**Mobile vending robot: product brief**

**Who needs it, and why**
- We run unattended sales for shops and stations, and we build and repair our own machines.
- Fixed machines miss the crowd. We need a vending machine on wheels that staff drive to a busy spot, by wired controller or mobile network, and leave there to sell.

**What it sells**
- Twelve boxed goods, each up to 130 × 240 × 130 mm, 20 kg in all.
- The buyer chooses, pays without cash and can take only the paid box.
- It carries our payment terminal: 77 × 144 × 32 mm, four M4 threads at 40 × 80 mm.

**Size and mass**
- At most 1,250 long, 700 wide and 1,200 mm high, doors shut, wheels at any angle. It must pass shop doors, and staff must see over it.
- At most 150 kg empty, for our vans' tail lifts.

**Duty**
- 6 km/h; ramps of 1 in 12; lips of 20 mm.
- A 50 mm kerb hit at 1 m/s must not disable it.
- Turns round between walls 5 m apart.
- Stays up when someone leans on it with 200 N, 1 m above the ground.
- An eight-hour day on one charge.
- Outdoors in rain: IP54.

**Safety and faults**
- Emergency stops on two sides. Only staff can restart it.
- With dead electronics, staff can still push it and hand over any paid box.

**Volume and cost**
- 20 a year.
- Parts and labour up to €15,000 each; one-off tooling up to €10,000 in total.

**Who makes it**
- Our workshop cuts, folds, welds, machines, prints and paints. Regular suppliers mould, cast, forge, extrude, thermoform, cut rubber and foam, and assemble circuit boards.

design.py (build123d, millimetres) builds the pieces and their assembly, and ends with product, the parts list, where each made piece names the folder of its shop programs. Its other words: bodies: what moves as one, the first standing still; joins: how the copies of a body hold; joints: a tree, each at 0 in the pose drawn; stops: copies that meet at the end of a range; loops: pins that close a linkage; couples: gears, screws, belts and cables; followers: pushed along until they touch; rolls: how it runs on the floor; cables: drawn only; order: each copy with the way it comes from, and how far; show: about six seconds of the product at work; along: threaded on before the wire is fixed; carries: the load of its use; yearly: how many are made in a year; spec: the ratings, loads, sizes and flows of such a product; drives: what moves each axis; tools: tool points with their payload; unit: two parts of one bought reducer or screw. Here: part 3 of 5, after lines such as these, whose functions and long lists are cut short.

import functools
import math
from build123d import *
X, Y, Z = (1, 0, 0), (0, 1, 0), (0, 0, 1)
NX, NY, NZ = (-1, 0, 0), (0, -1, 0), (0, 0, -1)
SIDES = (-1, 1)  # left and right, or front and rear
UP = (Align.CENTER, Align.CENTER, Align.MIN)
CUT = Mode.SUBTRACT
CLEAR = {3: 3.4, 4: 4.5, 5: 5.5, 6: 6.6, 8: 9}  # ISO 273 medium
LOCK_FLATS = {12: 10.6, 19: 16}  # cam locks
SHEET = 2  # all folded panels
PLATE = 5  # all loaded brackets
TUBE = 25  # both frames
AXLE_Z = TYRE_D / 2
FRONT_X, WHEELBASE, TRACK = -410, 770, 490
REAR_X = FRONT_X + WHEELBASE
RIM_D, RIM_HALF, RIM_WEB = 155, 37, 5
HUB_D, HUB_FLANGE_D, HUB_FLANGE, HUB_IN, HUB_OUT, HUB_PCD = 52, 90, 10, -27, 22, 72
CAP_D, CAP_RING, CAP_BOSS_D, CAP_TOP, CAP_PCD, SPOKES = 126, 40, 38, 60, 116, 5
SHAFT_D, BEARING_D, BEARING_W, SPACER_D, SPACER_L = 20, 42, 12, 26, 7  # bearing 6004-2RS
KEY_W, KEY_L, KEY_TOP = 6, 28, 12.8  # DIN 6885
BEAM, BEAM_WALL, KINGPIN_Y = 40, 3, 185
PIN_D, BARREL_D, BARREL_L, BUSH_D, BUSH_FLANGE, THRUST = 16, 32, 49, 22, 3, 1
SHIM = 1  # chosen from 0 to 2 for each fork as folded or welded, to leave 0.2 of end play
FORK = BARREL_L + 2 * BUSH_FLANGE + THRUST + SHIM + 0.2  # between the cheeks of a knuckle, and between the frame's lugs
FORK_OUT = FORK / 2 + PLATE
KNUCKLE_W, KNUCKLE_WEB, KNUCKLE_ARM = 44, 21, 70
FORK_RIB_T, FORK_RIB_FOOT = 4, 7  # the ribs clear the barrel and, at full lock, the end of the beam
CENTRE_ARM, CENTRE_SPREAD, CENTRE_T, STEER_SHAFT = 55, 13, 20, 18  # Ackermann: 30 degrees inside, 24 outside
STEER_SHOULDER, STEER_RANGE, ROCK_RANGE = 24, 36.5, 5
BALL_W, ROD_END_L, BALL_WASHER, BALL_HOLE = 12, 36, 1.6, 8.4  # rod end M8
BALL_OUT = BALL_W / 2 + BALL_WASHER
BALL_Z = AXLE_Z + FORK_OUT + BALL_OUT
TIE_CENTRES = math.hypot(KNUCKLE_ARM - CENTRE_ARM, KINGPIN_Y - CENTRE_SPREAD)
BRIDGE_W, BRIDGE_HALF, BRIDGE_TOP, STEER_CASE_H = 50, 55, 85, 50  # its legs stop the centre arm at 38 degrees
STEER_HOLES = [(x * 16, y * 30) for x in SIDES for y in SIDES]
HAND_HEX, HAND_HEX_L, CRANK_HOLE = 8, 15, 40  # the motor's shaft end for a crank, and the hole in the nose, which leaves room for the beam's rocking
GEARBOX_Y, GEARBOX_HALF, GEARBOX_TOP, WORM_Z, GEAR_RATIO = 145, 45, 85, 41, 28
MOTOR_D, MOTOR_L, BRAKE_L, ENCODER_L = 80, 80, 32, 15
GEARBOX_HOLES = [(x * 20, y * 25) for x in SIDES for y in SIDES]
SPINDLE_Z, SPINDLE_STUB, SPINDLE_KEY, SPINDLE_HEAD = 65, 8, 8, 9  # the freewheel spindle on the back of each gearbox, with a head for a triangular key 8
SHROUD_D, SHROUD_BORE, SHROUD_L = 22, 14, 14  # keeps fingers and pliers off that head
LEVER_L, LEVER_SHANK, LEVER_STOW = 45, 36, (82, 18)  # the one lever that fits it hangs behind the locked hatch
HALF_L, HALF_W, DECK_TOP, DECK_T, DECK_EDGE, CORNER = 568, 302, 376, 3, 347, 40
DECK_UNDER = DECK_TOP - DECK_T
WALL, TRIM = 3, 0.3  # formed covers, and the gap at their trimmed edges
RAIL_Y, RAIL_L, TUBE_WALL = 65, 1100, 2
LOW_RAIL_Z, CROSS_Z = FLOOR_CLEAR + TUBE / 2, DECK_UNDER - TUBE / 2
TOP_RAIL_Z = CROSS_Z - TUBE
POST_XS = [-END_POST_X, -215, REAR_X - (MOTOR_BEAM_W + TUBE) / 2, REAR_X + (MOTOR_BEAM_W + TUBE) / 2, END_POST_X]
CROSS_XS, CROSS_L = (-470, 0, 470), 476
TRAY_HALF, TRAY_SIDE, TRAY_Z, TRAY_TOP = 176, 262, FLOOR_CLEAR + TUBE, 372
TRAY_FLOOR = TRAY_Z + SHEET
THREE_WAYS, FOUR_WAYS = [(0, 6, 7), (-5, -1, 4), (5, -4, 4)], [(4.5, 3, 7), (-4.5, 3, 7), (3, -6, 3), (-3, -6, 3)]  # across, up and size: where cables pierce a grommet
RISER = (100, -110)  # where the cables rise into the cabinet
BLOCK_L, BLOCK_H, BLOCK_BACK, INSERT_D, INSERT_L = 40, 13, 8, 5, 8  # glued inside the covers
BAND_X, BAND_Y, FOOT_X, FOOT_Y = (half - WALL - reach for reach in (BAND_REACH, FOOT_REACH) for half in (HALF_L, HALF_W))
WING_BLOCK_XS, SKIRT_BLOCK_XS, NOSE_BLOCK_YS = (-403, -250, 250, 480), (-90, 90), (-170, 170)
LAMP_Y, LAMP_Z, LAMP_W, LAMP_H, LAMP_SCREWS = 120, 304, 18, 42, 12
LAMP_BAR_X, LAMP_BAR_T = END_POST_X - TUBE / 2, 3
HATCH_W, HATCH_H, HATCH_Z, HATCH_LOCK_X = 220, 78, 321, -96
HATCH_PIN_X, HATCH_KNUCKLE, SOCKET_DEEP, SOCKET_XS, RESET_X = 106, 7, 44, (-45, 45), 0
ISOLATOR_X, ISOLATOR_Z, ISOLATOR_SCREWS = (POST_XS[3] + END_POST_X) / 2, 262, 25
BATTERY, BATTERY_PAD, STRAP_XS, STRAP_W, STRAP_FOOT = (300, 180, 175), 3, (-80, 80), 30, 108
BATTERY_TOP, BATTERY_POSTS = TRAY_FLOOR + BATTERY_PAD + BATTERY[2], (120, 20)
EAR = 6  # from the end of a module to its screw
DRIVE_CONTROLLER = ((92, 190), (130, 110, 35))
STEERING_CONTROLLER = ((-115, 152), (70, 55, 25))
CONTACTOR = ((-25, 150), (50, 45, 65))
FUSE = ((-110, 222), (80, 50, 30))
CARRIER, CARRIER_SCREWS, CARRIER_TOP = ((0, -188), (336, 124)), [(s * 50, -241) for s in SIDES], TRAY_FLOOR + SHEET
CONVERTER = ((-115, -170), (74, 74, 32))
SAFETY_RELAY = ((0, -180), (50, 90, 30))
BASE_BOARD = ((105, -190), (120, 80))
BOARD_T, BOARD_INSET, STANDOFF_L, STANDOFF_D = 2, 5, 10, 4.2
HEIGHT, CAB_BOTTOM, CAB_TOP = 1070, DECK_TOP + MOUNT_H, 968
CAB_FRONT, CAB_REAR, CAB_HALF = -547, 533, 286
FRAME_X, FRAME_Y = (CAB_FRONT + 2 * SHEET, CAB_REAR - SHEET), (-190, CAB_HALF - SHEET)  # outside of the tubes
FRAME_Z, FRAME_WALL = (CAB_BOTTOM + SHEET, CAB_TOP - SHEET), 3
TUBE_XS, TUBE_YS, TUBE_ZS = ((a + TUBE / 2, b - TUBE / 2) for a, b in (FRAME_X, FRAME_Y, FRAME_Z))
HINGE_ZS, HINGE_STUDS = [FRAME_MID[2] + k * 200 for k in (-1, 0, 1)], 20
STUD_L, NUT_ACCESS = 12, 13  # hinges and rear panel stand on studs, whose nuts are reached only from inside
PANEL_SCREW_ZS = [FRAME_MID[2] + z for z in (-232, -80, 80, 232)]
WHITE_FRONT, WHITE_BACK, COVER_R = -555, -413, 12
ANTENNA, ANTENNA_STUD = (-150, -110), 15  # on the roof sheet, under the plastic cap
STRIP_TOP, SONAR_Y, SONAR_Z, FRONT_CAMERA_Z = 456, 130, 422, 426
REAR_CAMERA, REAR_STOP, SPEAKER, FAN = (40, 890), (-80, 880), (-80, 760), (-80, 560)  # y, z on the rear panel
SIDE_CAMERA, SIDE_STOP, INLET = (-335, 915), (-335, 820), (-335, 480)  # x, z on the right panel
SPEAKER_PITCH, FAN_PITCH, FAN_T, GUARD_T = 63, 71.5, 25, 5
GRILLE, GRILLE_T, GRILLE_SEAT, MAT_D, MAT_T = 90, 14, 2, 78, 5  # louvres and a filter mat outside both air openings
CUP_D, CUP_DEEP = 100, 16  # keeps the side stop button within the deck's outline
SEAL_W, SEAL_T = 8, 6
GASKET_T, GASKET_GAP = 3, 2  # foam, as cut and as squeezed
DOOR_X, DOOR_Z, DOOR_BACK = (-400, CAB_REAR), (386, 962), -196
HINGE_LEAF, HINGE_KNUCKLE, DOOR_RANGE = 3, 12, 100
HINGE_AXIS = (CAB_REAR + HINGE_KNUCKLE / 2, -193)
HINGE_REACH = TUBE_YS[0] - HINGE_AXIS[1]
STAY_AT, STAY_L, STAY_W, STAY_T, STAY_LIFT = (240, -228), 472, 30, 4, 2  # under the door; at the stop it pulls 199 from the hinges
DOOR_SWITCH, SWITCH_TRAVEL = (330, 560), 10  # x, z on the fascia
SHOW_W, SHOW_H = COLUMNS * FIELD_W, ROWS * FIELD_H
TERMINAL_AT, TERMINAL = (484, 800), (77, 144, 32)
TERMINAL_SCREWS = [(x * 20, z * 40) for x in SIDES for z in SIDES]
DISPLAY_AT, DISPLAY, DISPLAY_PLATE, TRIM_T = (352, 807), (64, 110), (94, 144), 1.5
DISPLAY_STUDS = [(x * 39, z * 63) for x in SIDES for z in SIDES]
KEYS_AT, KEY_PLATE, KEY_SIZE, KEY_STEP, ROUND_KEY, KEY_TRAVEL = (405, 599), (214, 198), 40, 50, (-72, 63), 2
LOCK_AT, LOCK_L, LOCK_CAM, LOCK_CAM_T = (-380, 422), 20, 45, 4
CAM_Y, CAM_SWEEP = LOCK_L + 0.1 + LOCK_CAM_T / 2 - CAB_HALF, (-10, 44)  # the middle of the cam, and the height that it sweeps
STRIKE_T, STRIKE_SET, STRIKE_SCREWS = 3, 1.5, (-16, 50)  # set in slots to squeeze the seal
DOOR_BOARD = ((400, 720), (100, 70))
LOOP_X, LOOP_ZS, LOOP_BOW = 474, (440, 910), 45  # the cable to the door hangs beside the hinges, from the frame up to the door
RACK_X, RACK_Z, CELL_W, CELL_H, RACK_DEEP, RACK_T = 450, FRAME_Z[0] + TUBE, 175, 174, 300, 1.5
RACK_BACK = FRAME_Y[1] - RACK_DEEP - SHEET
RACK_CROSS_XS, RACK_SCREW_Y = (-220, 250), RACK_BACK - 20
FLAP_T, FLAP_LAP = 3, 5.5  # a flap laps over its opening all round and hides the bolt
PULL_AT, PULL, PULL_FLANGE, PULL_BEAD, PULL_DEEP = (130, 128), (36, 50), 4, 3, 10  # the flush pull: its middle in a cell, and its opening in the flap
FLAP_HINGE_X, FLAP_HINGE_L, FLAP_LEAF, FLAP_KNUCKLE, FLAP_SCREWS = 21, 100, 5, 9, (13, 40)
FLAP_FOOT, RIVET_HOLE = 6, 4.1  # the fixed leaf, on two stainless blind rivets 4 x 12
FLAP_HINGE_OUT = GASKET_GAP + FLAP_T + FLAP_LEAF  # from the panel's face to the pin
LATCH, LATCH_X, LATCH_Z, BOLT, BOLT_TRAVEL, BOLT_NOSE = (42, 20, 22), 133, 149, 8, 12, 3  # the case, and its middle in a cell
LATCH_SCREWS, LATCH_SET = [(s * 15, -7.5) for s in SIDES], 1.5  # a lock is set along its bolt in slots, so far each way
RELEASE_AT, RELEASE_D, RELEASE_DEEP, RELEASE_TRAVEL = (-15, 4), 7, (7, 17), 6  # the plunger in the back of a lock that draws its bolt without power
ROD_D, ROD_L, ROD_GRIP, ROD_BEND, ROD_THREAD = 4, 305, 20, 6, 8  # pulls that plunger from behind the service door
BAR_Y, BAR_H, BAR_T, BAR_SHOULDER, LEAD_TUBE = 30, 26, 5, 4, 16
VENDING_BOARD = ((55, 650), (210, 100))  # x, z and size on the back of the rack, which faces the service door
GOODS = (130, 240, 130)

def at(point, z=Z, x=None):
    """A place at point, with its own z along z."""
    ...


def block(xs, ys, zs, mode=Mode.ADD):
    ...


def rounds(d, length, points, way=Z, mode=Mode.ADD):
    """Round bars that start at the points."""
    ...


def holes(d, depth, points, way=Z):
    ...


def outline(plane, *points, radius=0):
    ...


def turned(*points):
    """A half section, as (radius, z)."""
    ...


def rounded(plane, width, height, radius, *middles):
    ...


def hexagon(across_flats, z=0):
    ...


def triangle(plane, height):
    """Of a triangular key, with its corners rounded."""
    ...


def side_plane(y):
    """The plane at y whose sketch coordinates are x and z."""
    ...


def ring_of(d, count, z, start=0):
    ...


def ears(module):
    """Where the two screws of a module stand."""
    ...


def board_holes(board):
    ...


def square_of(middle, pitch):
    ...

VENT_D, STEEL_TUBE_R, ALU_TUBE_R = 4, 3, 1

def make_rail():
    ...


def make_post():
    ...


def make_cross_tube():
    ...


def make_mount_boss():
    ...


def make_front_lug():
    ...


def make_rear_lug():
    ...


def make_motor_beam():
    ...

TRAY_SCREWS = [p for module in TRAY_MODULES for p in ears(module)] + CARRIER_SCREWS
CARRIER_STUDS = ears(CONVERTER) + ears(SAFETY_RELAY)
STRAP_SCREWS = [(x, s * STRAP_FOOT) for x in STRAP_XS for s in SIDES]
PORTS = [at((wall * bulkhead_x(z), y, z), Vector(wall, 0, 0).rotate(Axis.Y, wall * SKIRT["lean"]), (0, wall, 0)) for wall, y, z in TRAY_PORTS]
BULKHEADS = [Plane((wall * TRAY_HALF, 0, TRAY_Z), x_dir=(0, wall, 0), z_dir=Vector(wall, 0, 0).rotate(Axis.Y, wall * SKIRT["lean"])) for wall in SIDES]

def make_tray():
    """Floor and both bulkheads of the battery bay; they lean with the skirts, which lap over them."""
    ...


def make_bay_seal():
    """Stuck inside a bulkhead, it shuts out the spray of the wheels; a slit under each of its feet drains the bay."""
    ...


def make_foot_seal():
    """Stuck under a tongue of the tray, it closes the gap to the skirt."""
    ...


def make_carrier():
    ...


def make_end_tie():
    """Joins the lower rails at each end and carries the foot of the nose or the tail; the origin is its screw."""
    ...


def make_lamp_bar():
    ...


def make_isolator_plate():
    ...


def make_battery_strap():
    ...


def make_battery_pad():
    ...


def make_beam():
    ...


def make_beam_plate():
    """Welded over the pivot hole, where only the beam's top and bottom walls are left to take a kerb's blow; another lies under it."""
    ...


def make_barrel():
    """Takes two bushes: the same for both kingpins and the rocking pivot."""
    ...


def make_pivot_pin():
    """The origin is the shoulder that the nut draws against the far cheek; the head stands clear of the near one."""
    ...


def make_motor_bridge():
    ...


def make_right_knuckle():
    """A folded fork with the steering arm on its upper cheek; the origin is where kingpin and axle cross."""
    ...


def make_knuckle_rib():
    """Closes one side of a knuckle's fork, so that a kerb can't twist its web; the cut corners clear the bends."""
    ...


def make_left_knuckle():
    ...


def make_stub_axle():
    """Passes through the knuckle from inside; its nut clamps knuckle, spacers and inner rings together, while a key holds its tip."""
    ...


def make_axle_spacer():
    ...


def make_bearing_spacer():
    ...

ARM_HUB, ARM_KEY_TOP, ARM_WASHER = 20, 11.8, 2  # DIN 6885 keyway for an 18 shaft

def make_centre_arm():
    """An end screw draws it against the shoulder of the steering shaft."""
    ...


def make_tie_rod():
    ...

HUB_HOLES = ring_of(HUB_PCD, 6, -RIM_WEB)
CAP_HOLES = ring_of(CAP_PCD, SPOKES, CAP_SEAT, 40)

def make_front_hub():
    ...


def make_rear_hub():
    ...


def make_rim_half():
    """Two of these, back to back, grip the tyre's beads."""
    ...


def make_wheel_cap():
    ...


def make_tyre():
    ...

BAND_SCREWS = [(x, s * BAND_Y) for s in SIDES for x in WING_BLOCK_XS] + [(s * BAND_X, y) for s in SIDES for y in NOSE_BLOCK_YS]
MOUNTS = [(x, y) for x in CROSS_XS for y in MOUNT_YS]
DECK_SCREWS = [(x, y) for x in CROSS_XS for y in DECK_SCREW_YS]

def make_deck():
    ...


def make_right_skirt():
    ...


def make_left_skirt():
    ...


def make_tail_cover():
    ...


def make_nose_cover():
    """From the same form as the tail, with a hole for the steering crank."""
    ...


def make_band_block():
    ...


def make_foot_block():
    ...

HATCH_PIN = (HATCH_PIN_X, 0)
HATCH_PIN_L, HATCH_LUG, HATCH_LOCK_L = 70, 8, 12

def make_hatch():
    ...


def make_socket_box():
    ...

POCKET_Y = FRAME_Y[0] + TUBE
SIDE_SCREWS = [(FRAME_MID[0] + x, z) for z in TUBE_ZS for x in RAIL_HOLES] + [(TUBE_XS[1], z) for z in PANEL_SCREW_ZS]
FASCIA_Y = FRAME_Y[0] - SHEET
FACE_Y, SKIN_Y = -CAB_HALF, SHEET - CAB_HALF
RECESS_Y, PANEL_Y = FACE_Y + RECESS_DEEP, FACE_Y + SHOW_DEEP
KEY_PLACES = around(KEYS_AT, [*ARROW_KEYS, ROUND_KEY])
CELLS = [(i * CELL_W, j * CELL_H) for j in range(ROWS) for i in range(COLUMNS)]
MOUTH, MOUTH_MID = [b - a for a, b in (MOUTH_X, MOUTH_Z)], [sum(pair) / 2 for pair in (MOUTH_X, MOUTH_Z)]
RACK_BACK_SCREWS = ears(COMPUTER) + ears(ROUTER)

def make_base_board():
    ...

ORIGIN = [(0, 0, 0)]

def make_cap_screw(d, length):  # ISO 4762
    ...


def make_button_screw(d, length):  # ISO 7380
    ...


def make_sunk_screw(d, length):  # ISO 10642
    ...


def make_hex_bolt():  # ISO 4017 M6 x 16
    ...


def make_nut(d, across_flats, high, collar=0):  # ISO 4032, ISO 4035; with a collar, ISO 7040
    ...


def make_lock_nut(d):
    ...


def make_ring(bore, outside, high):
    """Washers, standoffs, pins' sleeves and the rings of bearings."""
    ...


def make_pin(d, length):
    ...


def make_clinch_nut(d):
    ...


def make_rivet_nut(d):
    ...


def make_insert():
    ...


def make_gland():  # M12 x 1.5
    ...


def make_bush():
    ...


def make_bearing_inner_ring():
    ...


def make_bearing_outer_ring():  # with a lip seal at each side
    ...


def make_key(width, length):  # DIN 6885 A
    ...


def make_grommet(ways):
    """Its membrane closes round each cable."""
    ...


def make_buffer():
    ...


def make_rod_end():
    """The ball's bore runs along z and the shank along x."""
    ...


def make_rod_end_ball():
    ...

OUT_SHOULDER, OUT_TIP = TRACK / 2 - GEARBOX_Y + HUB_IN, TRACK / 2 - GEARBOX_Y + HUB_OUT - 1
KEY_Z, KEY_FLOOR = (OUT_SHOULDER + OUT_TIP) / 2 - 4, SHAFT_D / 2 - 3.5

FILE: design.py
def make_gearbox_case():
    with BuildPart() as case:
        extrude(rounded(Plane.XZ, 2 * GEARBOX_HALF, GEARBOX_HALF + GEARBOX_TOP, 8, (0, (GEARBOX_TOP - GEARBOX_HALF) / 2)), MOTOR_D / 2, both=True)
        rounds(62, 2 * GEARBOX_HALF, [(0, -GEARBOX_HALF, 0)], Y)
        holes(47, 2 * GEARBOX_HALF, [(0, -GEARBOX_HALF, 0)], Y)
        holes(76, 46, [(0, -23, 0)], Y)
        holes(30, 60, [(-30, 0, WORM_Z)], X)
        holes(10.1, 2 * GEARBOX_HALF - 5, [(-GEARBOX_HALF, 0, WORM_Z)], X)
        holes(8, 16, [(*p, GEARBOX_TOP) for p in GEARBOX_HOLES], NZ)
        rounds(SHROUD_D, SHROUD_L, [(GEARBOX_HALF, 0, SPINDLE_Z)], X)
        holes(SHROUD_BORE, SHROUD_L, [(GEARBOX_HALF, 0, SPINDLE_Z)], X)
        holes(10.1, SPINDLE_STUB, [(GEARBOX_HALF, 0, SPINDLE_Z)], NX)
    return case.part


def make_freewheel_spindle():
    """A quarter turn parts the worm wheel from the output shaft, so that the dead robot can be pushed."""
    with BuildPart() as spindle:
        rounds(10, SPINDLE_STUB, ORIGIN, NZ)
        extrude(triangle(Plane.XY, SPINDLE_KEY), SPINDLE_HEAD)
    return spindle.part


def make_freewheel_lever():
    """A triangular socket key; the origin is its mouth."""
    with BuildPart() as lever:
        rounds(SHROUD_BORE - 0.5, LEVER_SHANK, ORIGIN)
        extrude(rounded(Plane.XY.offset(LEVER_SHANK), LEVER_L, 12, 5, (-LEVER_L / 2, 0)), -8)
        extrude(triangle(Plane.XY, SPINDLE_KEY + 0.2), SPINDLE_HEAD + 1, mode=CUT)
    return lever.part


def make_gearbox_output():
    """Along z, which points to the wheel."""
    with BuildPart() as shaft:
        revolve(turned((0, -44), (12.5, -44), (12.5, -10), (31.8, -10), (31.8, 10), (12.5, 10), (12.5, OUT_SHOULDER), (SHAFT_D / 2, OUT_SHOULDER), (SHAFT_D / 2, OUT_TIP - 0.5), (SHAFT_D / 2 - 0.5, OUT_TIP), (0, OUT_TIP)), Axis.Z)
        with BuildSketch(Plane((KEY_FLOOR, 0, KEY_Z), x_dir=Z, z_dir=X)):
            SlotOverall(KEY_L, KEY_W)
        extrude(amount=KEY_W, mode=CUT)
        holes(8, 19, [(0, 0, OUT_TIP)], NZ)
    return shaft.part


# The rest lies along the motor's axis: z runs from the gearbox's face to the encoder.
def make_gearbox_input():
    with BuildPart() as worm:
        revolve(turned((0, -83), (5, -83), (5, -67), (9, -67), (9, -23), (5, -23), (5, 0), (0, 0)), Axis.Z)
    return worm.part


def make_motor_housing():
    with BuildPart() as housing:
        extrude(rounded(Plane.XY, MOTOR_D, MOTOR_D, 8), 10)
        rounds(MOTOR_D - 2, MOTOR_L, ORIGIN)
        holes(MOTOR_D - 10, MOTOR_L - 20, [(0, 0, 10)])
        holes(10.1, MOTOR_L, ORIGIN)
    return housing.part


def make_motor_rotor():
    tail = MOTOR_L + BRAKE_L + ENCODER_L - 5
    with BuildPart() as rotor:
        revolve(turned((0, 0), (5, 0), (5, 16), (20, 16), (20, MOTOR_L - 16), (5, MOTOR_L - 16), (5, tail), (0, tail)), Axis.Z)
    return rotor.part


def make_brake_coil():
    with BuildPart() as coil:
        rounds(76, BRAKE_L - 10, [(0, 0, 10)])
        rounds(7, 10, ring_of(66, 3, 0, 90))
        holes(19, BRAKE_L, ORIGIN)
    return coil.part


def make_brake_plate():
    with BuildPart() as plate:
        rounds(75, 4, [(0, 0, 5.7)])
        holes(19, 10, ORIGIN)
        holes(7.2, 10, ring_of(66, 3, 0, 90))
    return plate.part


def make_brake_disc():
    with BuildPart() as disc:
        revolve(turned((5, 0.1), (28.5, 0.1), (28.5, 5.6), (9, 5.6), (9, 14), (5, 14)), Axis.Z)
    return disc.part


def make_encoder():
    with BuildPart() as encoder:
        rounds(48, ENCODER_L, ORIGIN)
        fillet(encoder.edges().group_by(Axis.Z)[-1], 2)
        holes(10.4, ENCODER_L - 3, ORIGIN)
    return encoder.part


# ---------------------------------------------------------------- Steering gearmotor. The origin is its foot, on the output shaft.
ARM_Z = BALL_Z + BALL_OUT - AXLE_Z - BRIDGE_TOP
STEER_TIP, STEER_THREAD = ARM_Z + 0.5, 18
STEER_MOTOR_Y, STEER_MOTOR_Z, STEER_MOTOR_END, STEER_SENSOR_H = 10, 30, 150, 14
# The worm wheel rides loose on the shaft; a disc spring squeezes it between two linings with 2.3 kN. The sensor reads the shaft, so a slip loses no angle.
CLUTCH_D, CLUTCH_FOOT, CLUTCH_FLANGE, LINING_T, WORM_WHEEL, CLUTCH_PLATE, CLUTCH_SPRING, CLUTCH_NUT = 48, 12, 3, 1.5, (52, 10), 2.5, 2.5, 5
LINING_ZS = [CLUTCH_FOOT + CLUTCH_FLANGE + k * (LINING_T + WORM_WHEEL[1]) for k in (0, 1)]
CLUTCH_PLATE_Z = LINING_ZS[1] + LINING_T
CLUTCH_NUT_Z = CLUTCH_PLATE_Z + CLUTCH_PLATE + CLUTCH_SPRING


def make_steering_case():
    with BuildPart() as case:
        extrude(rounded(Plane.XY, 90, 78, 12), STEER_CASE_H)
        rounds(56, STEER_MOTOR_END - 40, [(40, STEER_MOTOR_Y, STEER_MOTOR_Z)], X)
        rounds(40, STEER_SENSOR_H, [(0, 0, STEER_CASE_H)])  # absolute angle sensor
        with BuildSketch(Plane((-45, STEER_MOTOR_Y, STEER_MOTOR_Z), x_dir=Y, z_dir=NX)):
            RegularPolygon(HAND_HEX / 2, 6, major_radius=False)
        extrude(amount=HAND_HEX_L)  # the motor's shaft end, for the crank
        holes(STEER_SHOULDER + 0.1, STEER_CASE_H - 5, ORIGIN)
        holes(WORM_WHEEL[0] + 2, CLUTCH_NUT_Z + CLUTCH_NUT + 0.4 - CLUTCH_FOOT, [(0, 0, CLUTCH_FOOT - 0.2)])
        holes(CLEAR[6], STEER_CASE_H, [(*p, 0) for p in STEER_HOLES])
    return case.part


def make_steering_output():
    r, journal, shoulder = STEER_SHAFT / 2, STEER_SHOULDER / 2, ARM_Z + CENTRE_T
    with BuildPart() as shaft:
        revolve(turned((0, STEER_TIP), (r - 0.5, STEER_TIP), (r, STEER_TIP + 0.5), (r, shoulder), (journal, shoulder), (journal, STEER_CASE_H - 6), (0, STEER_CASE_H - 6)), Axis.Z)
        rounds(CLUTCH_D, CLUTCH_FLANGE, [(0, 0, CLUTCH_FOOT)])
        block((r - 3.5, r + 2.5), (0.02 - KEY_W / 2, KEY_W / 2 - 0.02), (STEER_TIP + 0.5, shoulder - 1))  # its key
        holes(6, STEER_THREAD, [(0, 0, STEER_TIP)])
    return shaft.part


def make_clutch_spring():
    """As squeezed."""
    inner, outer, cone = STEER_SHOULDER / 2 + 0.2, CLUTCH_D / 2 - 1, 0.75
    with BuildPart() as spring:
        revolve(turned((inner, cone), (outer, 0), (outer, CLUTCH_SPRING - cone), (inner, CLUTCH_SPRING)), Axis.Z)
    return spring.part


# ---------------------------------------------------------------- Electrical units
def make_battery():
    length, width, height = BATTERY
    with BuildPart() as pack:
        extrude(rounded(Plane.XY, length, width, 8), height)
        for x in STRAP_XS:
            seat = (x - STRAP_W / 2 - 0.3, x + STRAP_W / 2 + 0.3)
            block(seat, (-width, width), (height - SHEET, height), CUT)  # the straps lie in these
            for s in SIDES:
                block(seat, (s * (width / 2 - 3), s * width), (height - 6, height), CUT)
        rounds(16, 8, [(s * BATTERY_POSTS[0], BATTERY_POSTS[1], height) for s in SIDES])  # terminals
    return pack.part


def make_module(module, ribs=0):
    """A case on a foot with two screw ears; the terminals lie along its -y edge."""
    length, width, height = module[1]
    with BuildPart() as case:
        extrude(rounded(Plane.XY, length + 4 * EAR, min(width, 40), 4), SHEET)
        extrude(rounded(Plane.XY, length, width, 3), height)
        block((4 - length / 2, length / 2 - 4), (2 - width / 2, 14 - width / 2), (height, height + 6))
        for k in range(ribs):
            y = 22 - width / 2 + k * (width - 26) / (ribs - 1)
            block((4 - length / 2, length / 2 - 4), (y - 1, y + 1), (height, height + 6))
        holes(CLEAR[4], SHEET, [(*p, 0) for p in ears(((0, 0), module[1]))])
    return case.part


def make_isolator():
    with BuildPart() as body:
        extrude(rounded(Plane.XY, 2 * ISOLATOR_SCREWS + 14, 36, 12), 4)
        rounds(30, 48, [(0, 0, -34)])
        holes(12.2, 12, [(0, 0, 14)], NZ)
        holes(CLEAR[4], 4, [(s * ISOLATOR_SCREWS, 0, 0) for s in SIDES])
        rounds(8, 12, [(s * 8, 0, -34) for s in SIDES], NZ)  # studs
    return body.part


def make_isolator_key():
    with BuildPart() as key:
        rounds(12, 16, [(0, 0, 2)])
        extrude(rounded(Plane.XY.offset(15), 12, 40, 5), 24)
        fillet(key.edges().group_by(Axis.Z)[-1], 3)
    return key.part


def make_fan():
    with BuildPart() as fan:
        extrude(rounded(Plane.XY, 80, 80, 4), FAN_T)
        holes(76, FAN_T, ORIGIN)
        rounds(35, 22, [(0, 0, 1)])
        with Locations((0, 0, 2)):
            Box(78, 4, 2)
            Box(4, 78, 2)
        for k in range(7):
            with Locations(Rot(0, 0, 360 * k / 7) * Pos(26, 0, 14) * Rot(40, 0, 0)):
                Box(20, 17, 1.2)
        holes(4.3, FAN_T, [(*p, 0) for p in square_of((0, 0), FAN_PITCH)])
    return fan.part


def make_fan_guard():
    with BuildPart() as guard:
        extrude(rounded(Plane.XY, 80, 80, 4), GUARD_T)
        holes(76, GUARD_T - 2, ORIGIN)
        with BuildSketch():
            with GridLocations(0, 7, 1, 11):
                Rectangle(80, 5)
            Circle(38, mode=Mode.INTERSECT)
        extrude(amount=GUARD_T, mode=CUT)
        holes(4.3, GUARD_T, [(*p, 0) for p in square_of((0, 0), FAN_PITCH)])
    return guard.part


def make_grille():
    """Its louvres slope down and outward; the filter mat lies in its back."""
    corners = [(*p, 0) for p in square_of((0, 0), FAN_PITCH)]
    with BuildPart() as grille:
        extrude(rounded(Plane.XY, GRILLE, GRILLE, 6), GRILLE_T)
        holes(MAT_D, MAT_T, ORIGIN)
        for y in range(-24, 33, 8):
            half = min(28, math.sqrt((MAT_D / 2) ** 2 - (abs(y) + 3) ** 2))
            extrude(outline(Plane.YZ, (y - 3, MAT_T), (y + 3, MAT_T), (y - 6, GRILLE_T), (y - 12, GRILLE_T)), half, both=True, mode=CUT)
        holes(CLEAR[4], GRILLE_SEAT, corners)
        holes(9, GRILLE_T, [(x, y, GRILLE_SEAT) for x, y, _ in corners])
    return grille.part


def make_filter_mat():
    with BuildPart() as mat:
        rounds(MAT_D - 0.5, MAT_T, ORIGIN)
    return mat.part


def make_antenna():
    with BuildPart() as antenna:
        rounds(80, 15, ORIGIN)
        fillet(antenna.edges().group_by(Axis.Z)[-1], 8)
        rounds(12, ANTENNA_STUD, ORIGIN, NZ)
    return antenna.part


def make_speaker():
    with BuildPart() as speaker:
        extrude(rounded(Plane.XY, 78, 78, 6), 3)
        revolve(turned((0, 3), (35, 3), (22, 22), (25, 22), (25, 36), (0, 36)), Axis.Z)
        revolve(turned((0, 0), (33, 0), (10, 14), (0, 11)), Axis.Z, mode=CUT)  # the cone
        holes(4.3, 3, [(*p, 0) for p in square_of((0, 0), SPEAKER_PITCH)])
    return speaker.part


def make_light_strip():
    """Stuck on by its back; it shines along z."""
    with BuildPart() as strip:
        Box(SHOW_W, 10, 2, align=UP)
    return strip.part


def make_goods_box():
    with BuildPart() as box:
        Box(*GOODS, align=UP)
        holes(25, 30, [(0, -GOODS[1] / 2, GOODS[2] / 2)], Y)  # a finger draws it out
    return box.part


def make_switch_body():
    with BuildPart() as body:
        revolve(turned((0, -36), (6, -36), (6, 0), (8, 0), (8, 1.5), (3.1, 1.5), (3.1, -22), (0, -22)), Axis.Z)
    return body.part


def make_switch_plunger():
    """Pressed in by the shut door."""
    with BuildPart() as plunger:
        rounds(6, 24, [(0, 0, FASCIA_Y - DOOR_BACK)], NZ)
        fillet(plunger.edges().group_by(Axis.Z)[-1], 2)
    return plunger.part


BOLT_HEEL, BOLT_TIP = 2, LATCH[0] / 2 + BOLT_TRAVEL + 1.5  # thrown


def make_flap_latch():
    """The origin is the middle of its back; the bolt comes out along +x."""
    (length, deep, high), way, (u, v) = LATCH, BOLT / 2 + 0.1, RELEASE_AT
    with BuildPart() as case:
        block((-length / 2, length / 2), (-deep, 0), (-high / 2, high / 2))
        block((BOLT_HEEL - BOLT_TRAVEL, length / 2), (-deep / 2 - way, -deep / 2 + way), (-way, way), CUT)
        with BuildSketch(Plane.XZ):
            with Locations(*LATCH_SCREWS):
                SlotCenterToCenter(2 * LATCH_SET, CLEAR[3])
        extrude(amount=deep, mode=CUT)
        holes(ROD_D + 0.5, RELEASE_DEEP[0], [(u, 0, v)], NY)
        holes(RELEASE_D + 0.1, RELEASE_DEEP[1] - RELEASE_DEEP[0] + RELEASE_TRAVEL, [(u, -RELEASE_DEEP[1], v)], Y)
    return case.part


def make_flap_bolt():
    """A deadbolt, thrown, about the middle of its case; its tapered nose draws the flap onto the seal."""
    half = BOLT / 2
    with BuildPart() as bolt:
        extrude(outline(Plane.XY, (BOLT_HEEL, -half), (BOLT_TIP, -half), (BOLT_TIP, half - 2), (BOLT_TIP - BOLT_NOSE, half), (BOLT_HEEL, half)), half, both=True)
    return bolt.part


def make_cell_lamp():
    """On the front of a lock, behind the opal pull, which glows while that cell is unlocked."""
    with BuildPart() as lens:
        rounds(10, 2.5, ORIGIN)
        fillet(lens.edges().group_by(Axis.Z)[-1], 2)
    return lens.part


def make_flap_pull():
    """Set in from behind, with the origin on the flap's back. Fingers hook under its lip, and its round bead is the open flap's buffer."""
    width, height, top = PULL[0] - 0.4, PULL[1] - 0.4, FLAP_T + PULL_BEAD
    with BuildPart() as pull:
        extrude(rounded(Plane.XY.offset(-PULL_DEEP), width, height, 7.8), PULL_DEEP + top)
        extrude(rounded(Plane.XY, PULL[0] + 2 * PULL_FLANGE, PULL[1] + 2 * PULL_FLANGE, 10), -SHEET)
        extrude(rounded(Plane.XY.offset(SHEET - PULL_DEEP), width - 6, height - 6, 5), PULL_DEEP, mode=CUT)
        extrude(rounded(Plane.XY, width - 13, height - 6, 5, (-3.5, 0)), top, mode=CUT)
        fillet(pull.faces().sort_by(Axis.Z)[-1].edges(), 1.2)
    return pull.part


FLAP_BARREL = 34  # half the length of the moving knuckle, which holds the spring


def flap_leaf(side, back, thick, hole, knuckles):
    """A leaf of the sprung hinge, which has no stop. The origin is the middle of the pin, and back is where the leaf lies on."""
    with BuildPart() as leaf:
        extrude(rounded(side_plane(back), 13, FLAP_HINGE_L, 2, (side * 11.5, 0)), thick, dir=NY)
        for low, high in knuckles:
            rounds(FLAP_KNUCKLE, high - low, [(0, 0, low)])
            block((0, side * 7), (1.5, back), (low, high))
        holes(hole, thick, [(side * FLAP_SCREWS[0], back, s * FLAP_SCREWS[1]) for s in SIDES], NY)
    return leaf.part


def make_spring_hinge():
    end = FLAP_HINGE_L / 2
    with BuildPart() as leaf:
        add(flap_leaf(-1, FLAP_HINGE_OUT, FLAP_FOOT, RIVET_HOLE, [(-end, -FLAP_BARREL - 0.2), (FLAP_BARREL + 0.2, end)]))
        rounds(4, FLAP_HINGE_L, [(0, 0, -end)])
    return leaf.part


def make_spring_hinge_leaf():
    with BuildPart() as leaf:
        add(flap_leaf(1, FLAP_LEAF, FLAP_LEAF, 4, [(-FLAP_BARREL, FLAP_BARREL)]))
        holes(4.1, FLAP_HINGE_L, [(0, 0, -FLAP_HINGE_L / 2)])
    return leaf.part


def leaf_studs(side):
    return [(-HINGE_KNUCKLE / 2, side * HINGE_REACH, s * HINGE_STUDS) for s in SIDES]


def hinge_leaf(side):
    """The origin is on the pin; the leaves lie against the back of the knuckle, and show no screw."""
    back = -HINGE_KNUCKLE / 2
    knuckles = [(-10, 10)] if side > 0 else [(-30, -10.1), (10.1, 30)]
    with BuildPart() as leaf:
        extrude(rounded(Plane.YZ.offset(back), 18, 60, 2, (side * 16, 0)), HINGE_LEAF)
        for low, high in knuckles:
            rounds(HINGE_KNUCKLE, high - low, [(0, 0, low)])
            block((back + 0.5, back + HINGE_LEAF), (0, side * 9), (low, high))
        rounds(4, STUD_L, leaf_studs(side), NX)
    return leaf.part


def make_hinge_frame_leaf():
    with BuildPart() as leaf:
        add(hinge_leaf(1))
        rounds(5, 60, [(0, 0, -30)])
    return leaf.part


def make_hinge_door_leaf():
    with BuildPart() as leaf:
        add(hinge_leaf(-1))
        holes(5.1, 60, [(0, 0, -30)])
    return leaf.part


# ---------------------------------------------------------------- Fittings on the outside: z points out of the panel's face
def make_lamp_body():
    with BuildPart() as body:
        with BuildSketch():
            SlotOverall(LAMP_H, LAMP_W, rotation=90)
        extrude(amount=18)
        holes(3, 8, [(0, s * LAMP_SCREWS, 0) for s in SIDES])
    return body.part

def make_lamp_lens():
    with BuildPart() as lens:
        with BuildSketch(Plane.XY.offset(18)):
            SlotOverall(LAMP_H - 1, LAMP_W - 1, rotation=90)
        extrude(amount=8)
        fillet(lens.edges().group_by(Axis.Z)[-1], 5)
    return lens.part


def make_camera():
    with BuildPart() as camera:
        revolve(turned((0, -26), (11, -26), (11, 0), (17, 0), (16, 3), (11, 4), (10, 2), (0, 2)), Axis.Z)
    return camera.part


def make_camera_lens():
    with BuildPart() as lens:
        rounds(15, 5, [(0, 0, 2)])
        fillet(lens.edges().group_by(Axis.Z)[-1], 4)
    return lens.part


def make_sonar():
    with BuildPart() as sonar:
        revolve(turned((0, -26), (9, -26), (9, 0), (11.5, 0), (11, 2), (7.5, 2), (7.5, 1), (0, 1)), Axis.Z)
    return sonar.part


def make_socket(pins):
    with BuildPart() as socket:
        revolve(turned((0, -22), (11, -22), (11, 0), (14, 0), (14, 3), (10, 3), (10, 13), (8.5, 13), (8.5, 2), (0, 2)), Axis.Z)
        rounds(2, 8, ring_of(10, pins, 2))
    return socket.part


def make_stop_body():
    with BuildPart() as body:
        revolve(turned((0, -45), (11, -45), (11, 0), (15, 0), (15, 10), (14, 11), (9.1, 11), (9.1, 2), (0, 2)), Axis.Z)
    return body.part


def make_stop_head():
    with BuildPart() as head:
        rounds(40, 14, [(0, 0, 16)])
        fillet(head.edges().group_by(Axis.Z)[-1], 8)
        rounds(18, 9, [(0, 0, 7)])
    return head.part


def key_face(z, size, square):
    with BuildSketch(Plane.XY.offset(z)) as face:
        if square:
            RectangleRounded(size, size, 5)
        else:
            Circle((size - 4) / 2)
    return face.sketch


def make_key_body(square):
    with BuildPart() as body:
        extrude(key_face(0, KEY_SIZE, square), 8)
        extrude(key_face(3, KEY_SIZE - 3.6, square), 5, mode=CUT)
        rounds(22, 32, ORIGIN, NZ)
    return body.part


def make_key_cap(square):
    with BuildPart() as cap:
        extrude(key_face(3 + KEY_TRAVEL, KEY_SIZE - 4, square), 8)
        fillet(cap.edges().group_by(Axis.Z)[-1], 2.5)
    return cap.part


def make_display():
    """The origin is on its flange; four bosses leave the room for the gasket."""
    with BuildPart() as display:
        extrude(rounded(Plane.XY, DISPLAY_PLATE[0] - 6, DISPLAY_PLATE[1] - 8, 3), -3)
        extrude(rounded(Plane.XY, DISPLAY[0] + 4, DISPLAY[1] + 4, 3), -14)
        extrude(rounded(Plane.XY, *DISPLAY, 2), GASKET_GAP + SHEET + 0.5)
        rounds(7, GASKET_GAP, [(*p, 0) for p in DISPLAY_STUDS])
        holes(CLEAR[3], GASKET_GAP + 3, [(*p, GASKET_GAP) for p in DISPLAY_STUDS], NZ)
    return display.part


READER_AT = (0, 10 - TERMINAL[1] / 2)


def make_terminal():
    width, height, deep = TERMINAL
    with BuildPart() as terminal:
        extrude(rounded(Plane.XY, width, height, 5), deep)
        fillet(terminal.edges().group_by(Axis.Z)[-1], 2.5)
        extrude(rounded(Plane.XY.offset(deep), width - 14, height - 36, 2, (0, 7)), -1, mode=CUT)  # screen
        holes(4, 9, [(*p, 0) for p in TERMINAL_SCREWS])
    return terminal.part


def make_card_mouth():
    with BuildPart() as mouth:
        extrude(rounded(Plane.XY.offset(TERMINAL[2]), 64, 13, 4, READER_AT), 4)
        extrude(rounded(Plane.XY.offset(TERMINAL[2]), 55, 4, 1, READER_AT), 4, mode=CUT)
    return mouth.part


def make_lock_barrel(d, length, head, high):
    with BuildPart() as barrel:
        revolve(turned((0.3 * d, -length), (d / 2, -length), (d / 2, 0), (head / 2, 0), (head / 2, 0.4 * high), (head / 2 - 0.6 * high, high), (0.3 * d, high)), Axis.Z)
        for s in SIDES:
            block((-d, d), (s * LOCK_FLATS[d] / 2, s * d), (-length, 0), CUT)
    return barrel.part


def make_lock_plug(d, length, high):
    with BuildPart() as plug:
        rounds(0.6 * d - 0.1, length + high + 0.1, [(0, 0, -length - 0.1)])
        with Locations((0, 0, high)):
            Box(0.1 * d, 0.4 * d, 12, mode=CUT)  # keyway
    return plug.part


def make_lock_cam(d, length, reach, thick):
    """Points to -x when locked."""
    with BuildPart() as cam:
        extrude(rounded(Plane.XY.offset(-length - 0.1), reach + 0.4 * d, 0.8 * d, 3, ((0.4 * d - reach) / 2, 0)), -thick)
        extrude(hexagon(0.4 * d, -length - 0.1 - thick), -1.5)
    return cam.part


# ---------------------------------------------------------------- Places
FLIP = Rot(180, 0, 0)
TURNS = {NY: Rot(0, 0, 0), Y: Rot(0, 0, 180), NX: Rot(0, 0, -90), X: Rot(0, 0, 90)}  # a cover, by the way it faces


def facing(place, y):
    """On the door's side, at (x, z), with its own z pointing out."""
    return at((place[0], y, place[1]), NY, X)


def backing(place, y):
    return at((place[0], y, place[1]), Y, X)


def on_rear(place, x, way):
    return at((x, *place), way, Y)


WHEELS = [at((x, s * TRACK / 2, AXLE_Z), (0, s, 0), X) for x in (FRONT_X, REAR_X) for s in SIDES]
FRONT_WHEELS, REAR_WHEELS = WHEELS[:2], WHEELS[2:]
BEARING_ZS = (HUB_IN, HUB_OUT - BEARING_W)
BEAM_AT = Pos(FRONT_X, 0, AXLE_Z)
KINGPINS = [Pos(FRONT_X, s * KINGPIN_Y, AXLE_Z) for s in SIDES]
PIVOTS = [*KINGPINS, at((FRONT_X, 0, AXLE_Z), X, Y)]
BARRELS = [p * Pos(0, 0, THRUST + BUSH_FLANGE + (BARREL_L - FORK) / 2) for p in PIVOTS]
STEERING_AT = BEAM_AT * Pos(0, 0, BRIDGE_TOP)
INNER_BALLS = [Vector(FRONT_X + CENTRE_ARM, s * CENTRE_SPREAD, BALL_Z) for s in SIDES]
OUTER_BALLS = [Vector(FRONT_X + KNUCKLE_ARM, s * KINGPIN_Y, BALL_Z) for s in SIDES]
TIES = [at(a, Z, b - a) for a, b in zip(INNER_BALLS, OUTER_BALLS)]
TIE_ENDS = [t * end for t in TIES for end in (Pos(), Pos(TIE_CENTRES, 0, 0) * Rot(0, 0, 180))]
GEARBOXES = [Pos(REAR_X, s * GEARBOX_Y, AXLE_Z) for s in SIDES]
OUTPUTS = [at((REAR_X, s * GEARBOX_Y, AXLE_Z), (0, s, 0), X) for s in SIDES]
MOTORS = [at((REAR_X - GEARBOX_HALF, s * GEARBOX_Y, AXLE_Z + WORM_Z), NX, Y) for s in SIDES]
SPINDLES = [g * at((GEARBOX_HALF, 0, SPINDLE_Z), X, Z) for g in GEARBOXES]
LEVER_AT = at((LEVER_STOW[0], SOCKET_DEEP - HALF_W, HATCH_Z + LEVER_STOW[1]), NY, Z)
LAMPS = [at((e * LAMP_BAR_X, s * LAMP_Y, LAMP_Z), (e, 0, 0), Y) for e in SIDES for s in SIDES]
ISOLATOR_Y = STEEL_TUBE_R - RAIL_Y - TUBE / 2
ISOLATOR_AT = facing((ISOLATOR_X, ISOLATOR_Z), ISOLATOR_Y)
HATCH_AT, HATCH_LOCK_AT = Pos(0, -HALF_W, HATCH_Z), facing((HATCH_LOCK_X, HATCH_Z), -HALF_W)
*SOCKETS, RESET_AT = [facing((x, HATCH_Z), SOCKET_DEEP - HALF_W) for x in (*SOCKET_XS, RESET_X)]
BAND_BLOCKS = [Pos(x, s * BAND_Y, DECK_UNDER - BLOCK_H) * TURNS[0, s, 0] for s in SIDES for x in WING_BLOCK_XS] + [Pos(s * BAND_X, y, DECK_UNDER - BLOCK_H) * TURNS[s, 0, 0] for s in SIDES for y in NOSE_BLOCK_YS]
FOOT_BLOCKS = [Pos(x, s * FOOT_Y, TRAY_FLOOR) * TURNS[0, s, 0] for s in SIDES for x in SKIRT_BLOCK_XS] + [Pos(s * FOOT_X, 0, TRAY_Z) * TURNS[s, 0, 0] for s in SIDES]
BUFFERS = [Pos(FRONT_X, s * RAIL_Y, TRAY_Z) for s in SIDES]
GROMMETS = [*PORTS[2:], Pos(*RISER, FRAME_Z[0]) * Rot(0, 0, 90)]
GLANDS = [backing((LOOP_X, LOOP_ZS[0]), POCKET_Y), facing((LOOP_X, LOOP_ZS[1]), DOOR_BACK - SHEET)]
FRONT_SCREWS = [(TUBE_XS[0], z) for z in PANEL_SCREW_ZS]
FRAME_NUTS = [place(p, y) for place, y in zip((facing, backing), FRAME_Y) for p in SIDE_SCREWS + FRONT_SCREWS]
BASE_BOARD_AT = Pos(*BASE_BOARD[0], TRAY_FLOOR + STANDOFF_L)
VENDING_BOARD_AT = facing(VENDING_BOARD[0], RACK_BACK + SHEET - STANDOFF_L)
DOOR_BOARD_AT = facing(DOOR_BOARD[0], DOOR_BACK - STANDOFF_L)
BOARD_POSTS = [place * Pos(*p, 0) for place, board in ((BASE_BOARD_AT, BASE_BOARD), (VENDING_BOARD_AT, VENDING_BOARD), (DOOR_BOARD_AT, DOOR_BOARD)) for p in board_holes(((0, 0), board[1]))]
RACK_AT = Pos(RACK_X, FRAME_Y[1], RACK_Z) * Rot(0, 0, 180)
RACK_SCREWS = [Pos(x, RACK_SCREW_Y, RACK_Z) for x in RACK_CROSS_XS]
FLAPS = [RACK_AT * Pos(x + FLAP_HINGE_X, -SHEET - FLAP_HINGE_OUT, z + MOUTH_MID[1]) for x, z in CELLS]
LATCHES = [RACK_AT * Pos(x + LATCH_X, BAR_Y, z + LATCH_Z) for x, z in CELLS]
RELEASES = [latch * at((RELEASE_AT[0], -RELEASE_DEEP[1], RELEASE_AT[1]), Y, Z) for latch in LATCHES]
GRILLES = [on_rear(FAN, CAB_REAR, X), at((INLET[0], CAB_HALF, INLET[1]), Y, NX)]
GRILLE_SCREWS = [[g * Pos(*p, GRILLE_SEAT) for p in square_of((0, 0), FAN_PITCH)] for g in GRILLES]
ANTENNA_AT = Pos(*ANTENNA, CAB_TOP)
CAMERAS = [at((CAB_FRONT, 0, FRONT_CAMERA_Z), NX), on_rear(REAR_CAMERA, CAB_REAR, X), backing(SIDE_CAMERA, CAB_HALF)]
SONARS = [at((CAB_FRONT, s * SONAR_Y, SONAR_Z), NX) for s in SIDES]
STOPS = [on_rear(REAR_STOP, CAB_REAR, X), backing(SIDE_STOP, CAB_HALF - CUP_DEEP)]
KEYS = [facing(p, FACE_Y - TRIM_T) for p in KEY_PLACES]
LOCK, STRIKE_AT = facing(LOCK_AT, FACE_Y), on_rear((CAM_Y, LOCK_AT[1]), WHITE_BACK - STRIKE_T, X)
DISPLAY_PLACE = facing(DISPLAY_AT, SKIN_Y + GASKET_GAP)
HINGES = [Pos(*HINGE_AXIS, z) for z in HINGE_ZS]
TERMINAL_PLACE, SWITCH_AT = facing(TERMINAL_AT, RECESS_Y), facing(DOOR_SWITCH, FASCIA_Y)
STAY_PIVOT = Pos(*STAY_AT, DECK_TOP)
STAY_END = STAY_PIVOT * Pos(-STAY_L, 0, STAY_LIFT)


def behind(places, thickness):
    """Where the nuts of panel fittings sit."""
    return [p * Pos(0, 0, -thickness) * FLIP for p in places]


def copies(piece, places):
    return [place * piece for place in places]


if __name__ == "__main__":
    m4x6, m4x8, m4x10, m4x12 = (make_button_screw(4, length) for length in (6, 8, 10, 12))
    panel_nut, m3_nut, m4_nut, clinch_nut = make_nut(22, 27, 5), make_lock_nut(3), make_lock_nut(4), make_clinch_nut(4)
    assembly = Compound(children=[
        *copies(make_rail(), [Pos(0, s * RAIL_Y, z) for z in (LOW_RAIL_Z, TOP_RAIL_Z) for s in SIDES]),  # Rail
        *copies(make_post(), [Pos(x, s * RAIL_Y, (LOW_RAIL_Z + TOP_RAIL_Z) / 2) * Rot(0, 0, -90 * s) for x in POST_XS for s in SIDES]),  # Post
        *copies(make_cross_tube(), [Pos(x, 0, CROSS_Z) for x in CROSS_XS]),  # Cross tube
        *copies(make_mount_boss(), [Pos(*p, DECK_UNDER) for p in MOUNTS]),  # Mount boss
        PIVOTS[2] * Pos(0, 0, -FORK_OUT) * make_front_lug(),  # Front lug-1
        PIVOTS[2] * Pos(0, 0, FORK / 2) * make_rear_lug(),  # Rear lug-1
        Pos(REAR_X, 0, AXLE_Z + GEARBOX_TOP) * make_motor_beam(),  # Motor beam-1
        Pos() * make_tray(),  # Tray-1
        *copies(make_end_tie(), [Pos(s * FOOT_X, 0, TRAY_Z - PLATE) for s in SIDES]),  # End tie
        *copies(make_lamp_bar(), [at((e * (LAMP_BAR_X - LAMP_BAR_T), 0, LAMP_Z), (e, 0, 0), Y) for e in SIDES]),  # Lamp bar
        ISOLATOR_AT * Pos(0, 0, -PLATE) * make_isolator_plate(),  # Isolator plate-1
        *copies(make_rivet_nut(5), BUFFERS + [Pos(*p, DECK_UNDER) for p in DECK_SCREWS] + RACK_SCREWS),  # Rivet nut
        *copies(make_buffer(), BUFFERS),  # Buffer

        BEAM_AT * make_beam(),  # Beam-1
        *copies(make_beam_plate(), [BEAM_AT * turn * Pos(0, 0, BEAM / 2) for turn in (Pos(), FLIP)]),  # Beam plate
        *copies(make_barrel(), BARRELS),  # Barrel
        *copies(make_bush(), [b * turn * Pos(0, 0, BARREL_L / 2) for b in BARRELS for turn in (Pos(), FLIP)]),  # Bush
        *copies(make_ring(16.2, 28, THRUST), [p * Pos(0, 0, -FORK / 2) for p in PIVOTS]),  # Thrust washer
        *copies(make_ring(16.2, 22, SHIM), [p * Pos(0, 0, FORK / 2 - SHIM) for p in PIVOTS]),  # Pivot shim
        *copies(make_pivot_pin(), [p * Pos(0, 0, -FORK / 2) for p in PIVOTS]),  # Pivot pin
        *copies(make_lock_nut(12), behind(PIVOTS, FORK_OUT)),  # Pivot nut
        BEAM_AT * make_motor_bridge(),  # Motor bridge-1
        STEERING_AT * make_steering_case(),  # Steering gearmotor-1
        STEERING_AT * make_steering_output(),  # Steering shaft-1
        *copies(make_ring(STEER_SHOULDER + 0.2, CLUTCH_D, LINING_T), [STEERING_AT * Pos(0, 0, z) for z in LINING_ZS]),  # Clutch lining
        STEERING_AT * Pos(0, 0, LINING_ZS[0] + LINING_T) * make_ring(STEER_SHOULDER + 0.05, *WORM_WHEEL),  # Worm wheel-1
        STEERING_AT * Pos(0, 0, CLUTCH_PLATE_Z) * make_ring(STEER_SHOULDER + 0.05, CLUTCH_D, CLUTCH_PLATE),  # Clutch plate-1
        STEERING_AT * Pos(0, 0, CLUTCH_PLATE_Z + CLUTCH_PLATE) * make_clutch_spring(),  # Clutch spring-1
        STEERING_AT * Pos(0, 0, CLUTCH_NUT_Z) * make_nut(STEER_SHOULDER, 32, CLUTCH_NUT),  # Clutch nut-1
        *copies(make_cap_screw(6, 65), [STEERING_AT * Pos(*p, STEER_CASE_H) for p in STEER_HOLES]),  # Steering screw
        *copies(make_lock_nut(6), behind([STEERING_AT * Pos(*p, 0) for p in STEER_HOLES], PLATE)),  # Steering nut
        STEERING_AT * Pos(0, 0, ARM_Z) * make_centre_arm(),  # Centre arm-1
        STEERING_AT * Pos(0, 0, ARM_Z - ARM_WASHER) * make_ring(6.6, 22, ARM_WASHER),  # Arm washer-1
        STEERING_AT * Pos(0, 0, ARM_Z - ARM_WASHER) * FLIP * make_hex_bolt(),  # Arm screw-1
        KINGPINS[0] * make_left_knuckle(),  # Left knuckle-1
        KINGPINS[1] * make_right_knuckle(),  # Right knuckle-1
        *copies(make_knuckle_rib(), [p * Rot(0, 0, turn) * Pos(s * (KNUCKLE_W - FORK_RIB_T) / 2, 0, 0) for p, turn in zip(KINGPINS, (180, 0)) for s in SIDES]),  # Knuckle rib
        *copies(make_tie_rod(), [t * Pos(TIE_CENTRES / 2, 0, 0) * Rot(0, 90, 0) for t in TIES]),  # Tie rod
        *copies(make_rod_end(), TIE_ENDS),  # Rod end
        *copies(make_rod_end_ball(), TIE_ENDS),  # Rod end ball
        *copies(make_nut(8, 13, 4), [e * Pos(ROD_END_L, 0, 0) * Rot(0, 90, 0) for e in TIE_ENDS]),  # Jam nut
        *copies(make_ring(8.4, 16, BALL_WASHER), [Pos(p) * Pos(0, 0, z) for balls, z in ((INNER_BALLS, BALL_W / 2), (OUTER_BALLS, -BALL_OUT)) for p in balls]),  # Ball washer
        *copies(make_cap_screw(8, 30), behind([Pos(p) for p in INNER_BALLS], BALL_W / 2)),  # Inner ball screw
        *copies(make_cap_screw(8, 30), [Pos(p) * Pos(0, 0, BALL_W / 2) for p in OUTER_BALLS]),  # Outer ball screw
        *copies(make_lock_nut(8), behind([Pos(p) for p in OUTER_BALLS], BALL_OUT + PLATE)),  # Ball nut
        *copies(make_stub_axle(), FRONT_WHEELS),  # Stub axle
        *copies(make_axle_spacer(), [w * Pos(0, 0, z) for w in FRONT_WHEELS for z in (HUB_IN - SPACER_L, HUB_OUT)]),  # Axle spacer
        *copies(make_bearing_spacer(), [w * Pos(0, 0, HUB_IN + BEARING_W) for w in FRONT_WHEELS]),  # Bearing spacer
        *copies(make_bearing_inner_ring(), [w * Pos(0, 0, z) for w in FRONT_WHEELS for z in BEARING_ZS]),  # Bearing inner ring
        *copies(make_bearing_outer_ring(), [w * Pos(0, 0, z) for w in FRONT_WHEELS for z in BEARING_ZS]),  # Bearing outer ring
        *copies(make_lock_nut(16), [w * Pos(0, 0, HUB_OUT + SPACER_L) for w in FRONT_WHEELS]),  # Axle nut
        *copies(make_front_hub(), FRONT_WHEELS),  # Front hub

        *copies(make_gearbox_case(), GEARBOXES),  # Gearbox case
        *copies(make_gearbox_output(), OUTPUTS),  # Gearbox output
        *copies(make_gearbox_input(), MOTORS),  # Gearbox input
        *copies(make_ring(25.05, 47, 12), [o * Pos(0, 0, z) for o in OUTPUTS for z in (-36, 24)]),  # Gearbox bearing
        *copies(make_ring(25.05, 47, 7), [o * Pos(0, 0, z) for o in OUTPUTS for z in (-44, 37)]),  # Gearbox seal
        *copies(make_motor_housing(), MOTORS),  # Motor housing
        *copies(make_ring(41, MOTOR_D - 10, MOTOR_L - 28), [m * Pos(0, 0, 14) for m in MOTORS]),  # Motor stator
        *copies(make_motor_rotor(), MOTORS),  # Motor rotor
        *copies(make_brake_coil(), [m * Pos(0, 0, MOTOR_L) for m in MOTORS]),  # Brake coil
        *copies(make_brake_plate(), [m * Pos(0, 0, MOTOR_L) for m in MOTORS]),  # Brake plate
        *copies(make_brake_disc(), [m * Pos(0, 0, MOTOR_L) for m in MOTORS]),  # Brake disc
        *copies(make_encoder(), [m * Pos(0, 0, MOTOR_L + BRAKE_L) for m in MOTORS]),  # Encoder
        *copies(make_freewheel_spindle(), SPINDLES),  # Freewheel spindle
        *copies(make_cap_screw(8, 16), [g * Pos(*p, GEARBOX_TOP + PLATE) for g in GEARBOXES for p in GEARBOX_HOLES]),  # Gearbox screw
        *copies(make_key(KEY_W, KEY_L), [o * at((KEY_FLOOR, 0, KEY_Z), X, Z) for o in OUTPUTS]),  # Drive key
        *copies(make_rear_hub(), REAR_WHEELS),  # Rear hub
        *copies(make_ring(CLEAR[8], 28, 3), [w * Pos(0, 0, HUB_OUT) for w in REAR_WHEELS]),  # Hub washer
        *copies(make_cap_screw(8, 20), [w * Pos(0, 0, HUB_OUT + 3) for w in REAR_WHEELS]),  # Hub screw

        *copies(make_rim_half(), [w * turn for w in WHEELS for turn in (FLIP, Pos())]),  # Rim half
        *copies(make_tyre(), WHEELS),  # Tyre
        *copies(make_cap_screw(8, 20), [w * Pos(x, y, RIM_WEB) for w in WHEELS for x, y, _ in HUB_HOLES]),  # Wheel screw
        *copies(make_wheel_cap(), WHEELS),  # Wheel cap
        *copies(make_button_screw(4, 16), [w * Pos(x, y, CAP_RING) for w in WHEELS for x, y, _ in CAP_HOLES]),  # Cap screw

        Pos(0, 0, TRAY_FLOOR) * make_battery_pad(),  # Battery pad-1
        Pos(0, 0, TRAY_FLOOR + BATTERY_PAD) * make_battery(),  # Battery-1
        *copies(make_battery_strap(), [Pos(x, 0, TRAY_FLOOR) for x in STRAP_XS]),  # Battery strap
        *copies(make_clinch_nut(5), [at((*p, TRAY_Z), NZ) for p in STRAP_SCREWS]),  # Strap nut
        *copies(make_button_screw(5, 8), [Pos(*p, TRAY_FLOOR + SHEET) for p in STRAP_SCREWS]),  # Strap screw
        Pos(*DRIVE_CONTROLLER[0], TRAY_FLOOR) * make_module(DRIVE_CONTROLLER, 11),  # Drive controller-1
        Pos(*STEERING_CONTROLLER[0], TRAY_FLOOR) * make_module(STEERING_CONTROLLER, 5),  # Steering controller-1
        Pos(*CONTACTOR[0], TRAY_FLOOR) * make_module(CONTACTOR),  # Contactor-1
        Pos(*FUSE[0], TRAY_FLOOR) * make_module(FUSE),  # Fuse block-1
        Pos(0, 0, TRAY_FLOOR) * make_carrier(),  # Carrier-1
        *copies(make_pin(4, 12), [Pos(*p, TRAY_FLOOR) for p in CARRIER_STUDS]),  # Carrier stud
        Pos(*CONVERTER[0], CARRIER_TOP) * make_module(CONVERTER, 8),  # Converter-1
        Pos(*SAFETY_RELAY[0], CARRIER_TOP) * make_module(SAFETY_RELAY),  # Safety relay-1
        *copies(m4_nut, [Pos(*p, CARRIER_TOP + SHEET) for p in CARRIER_STUDS]),  # Carrier nut
        *copies(clinch_nut, [at((*p, TRAY_Z), NZ) for p in TRAY_SCREWS] + [backing(p, RACK_BACK + SHEET) for p in RACK_BACK_SCREWS]),  # Module nut
        *copies(m4x6, [Pos(*p, TRAY_FLOOR + SHEET) for p in TRAY_SCREWS] + [facing(p, RACK_BACK - SHEET) for p in RACK_BACK_SCREWS]),  # Module screw
        BASE_BOARD_AT * make_base_board(),  # Base board-1
        *copies(make_ring(3, STANDOFF_D, STANDOFF_L), [p * Pos(0, 0, -STANDOFF_L) for p in BOARD_POSTS]),  # Standoff
        *copies(make_button_screw(3, 6), [p * Pos(0, 0, BOARD_T) for p in BOARD_POSTS]),  # Board screw
        *copies(make_grommet(THREE_WAYS), GROMMETS),  # Grommet
        *copies(make_grommet(FOUR_WAYS), PORTS[:2]),  # End grommet
        *copies(make_bay_seal(), [face.location * Pos(0, 0, -SHEET - SEAL_T) for face in BULKHEADS]),  # Bay seal
        *copies(make_foot_seal(), [Pos(0, 0, TRAY_Z - SEAL_T) * Rot(0, 0, turn) for turn in (180, 0)]),  # Foot seal
        *copies(make_gland(), GLANDS),  # Gland
        *copies(make_nut(12, 17, 4), behind(GLANDS, SHEET)),  # Gland nut
        ISOLATOR_AT * make_isolator(),  # Isolator-1
        ISOLATOR_AT * make_isolator_key(),  # Isolator key-1
        *copies(m4x10, [ISOLATOR_AT * Pos(s * ISOLATOR_SCREWS, 0, 4) for s in SIDES]),  # Isolator screw
        *copies(make_lamp_body(), LAMPS),  # Lamp body
        *copies(make_lamp_lens(), LAMPS[:2]),  # Head lamp lens
        *copies(make_lamp_lens(), LAMPS[2:]),  # Tail lamp lens
        *copies(make_button_screw(3, 10), behind([lamp * Pos(0, s * LAMP_SCREWS, 0) for lamp in LAMPS for s in SIDES], LAMP_BAR_T)),  # Lamp screw

        Pos(0, -HALF_W, 0) * make_left_skirt(),  # Left skirt-1
        Pos(0, HALF_W, 0) * TURNS[Y] * make_right_skirt(),  # Right skirt-1
        Pos(-HALF_L, 0, 0) * TURNS[NX] * make_nose_cover(),  # Nose cover-1
        Pos(HALF_L, 0, 0) * TURNS[X] * make_tail_cover(),  # Tail cover-1
        *copies(make_band_block(), BAND_BLOCKS),  # Band block
        *copies(make_foot_block(), FOOT_BLOCKS),  # Foot block
        *copies(make_insert(), [b * Pos(0, 0, BLOCK_H) for b in BAND_BLOCKS] + [b * FLIP for b in FOOT_BLOCKS]),  # Insert
        *copies(make_sunk_screw(4, 10), [Pos(*p, DECK_TOP) for p in BAND_SCREWS]),  # Band screw
        *copies(m4x10, behind(FOOT_BLOCKS[:4], SHEET)),  # Skirt screw
        *copies(m4x12, behind(FOOT_BLOCKS[4:], PLATE)),  # Nose screw
        HATCH_AT * make_socket_box(),  # Socket box-1
        HATCH_AT * make_hatch(),  # Hatch-1
        HATCH_AT * Pos(*HATCH_PIN, -HATCH_PIN_L / 2) * make_pin(3, HATCH_PIN_L),  # Hatch pin-1
        HATCH_LOCK_AT * make_lock_barrel(12, HATCH_LOCK_L, 15, 2.5),  # Hatch lock-1
        HATCH_LOCK_AT * make_lock_plug(12, HATCH_LOCK_L, 2.5),  # Hatch lock plug-1
        HATCH_LOCK_AT * make_lock_cam(12, HATCH_LOCK_L, 22, SHEET),  # Hatch lock cam-1
        *copies(make_nut(12, 14, 3), behind([HATCH_LOCK_AT], WALL)),  # Hatch lock nut
        SOCKETS[0] * make_socket(4),  # Charge socket-1
        SOCKETS[1] * make_socket(5),  # Controller socket-1
        RESET_AT * make_key_body(False),  # Reset key-1
        RESET_AT * make_key_cap(False),  # Reset key cap-1
        LEVER_AT * make_freewheel_lever(),  # Freewheel lever-1
        Pos(0, 0, DECK_UNDER) * make_deck(),  # Deck-1
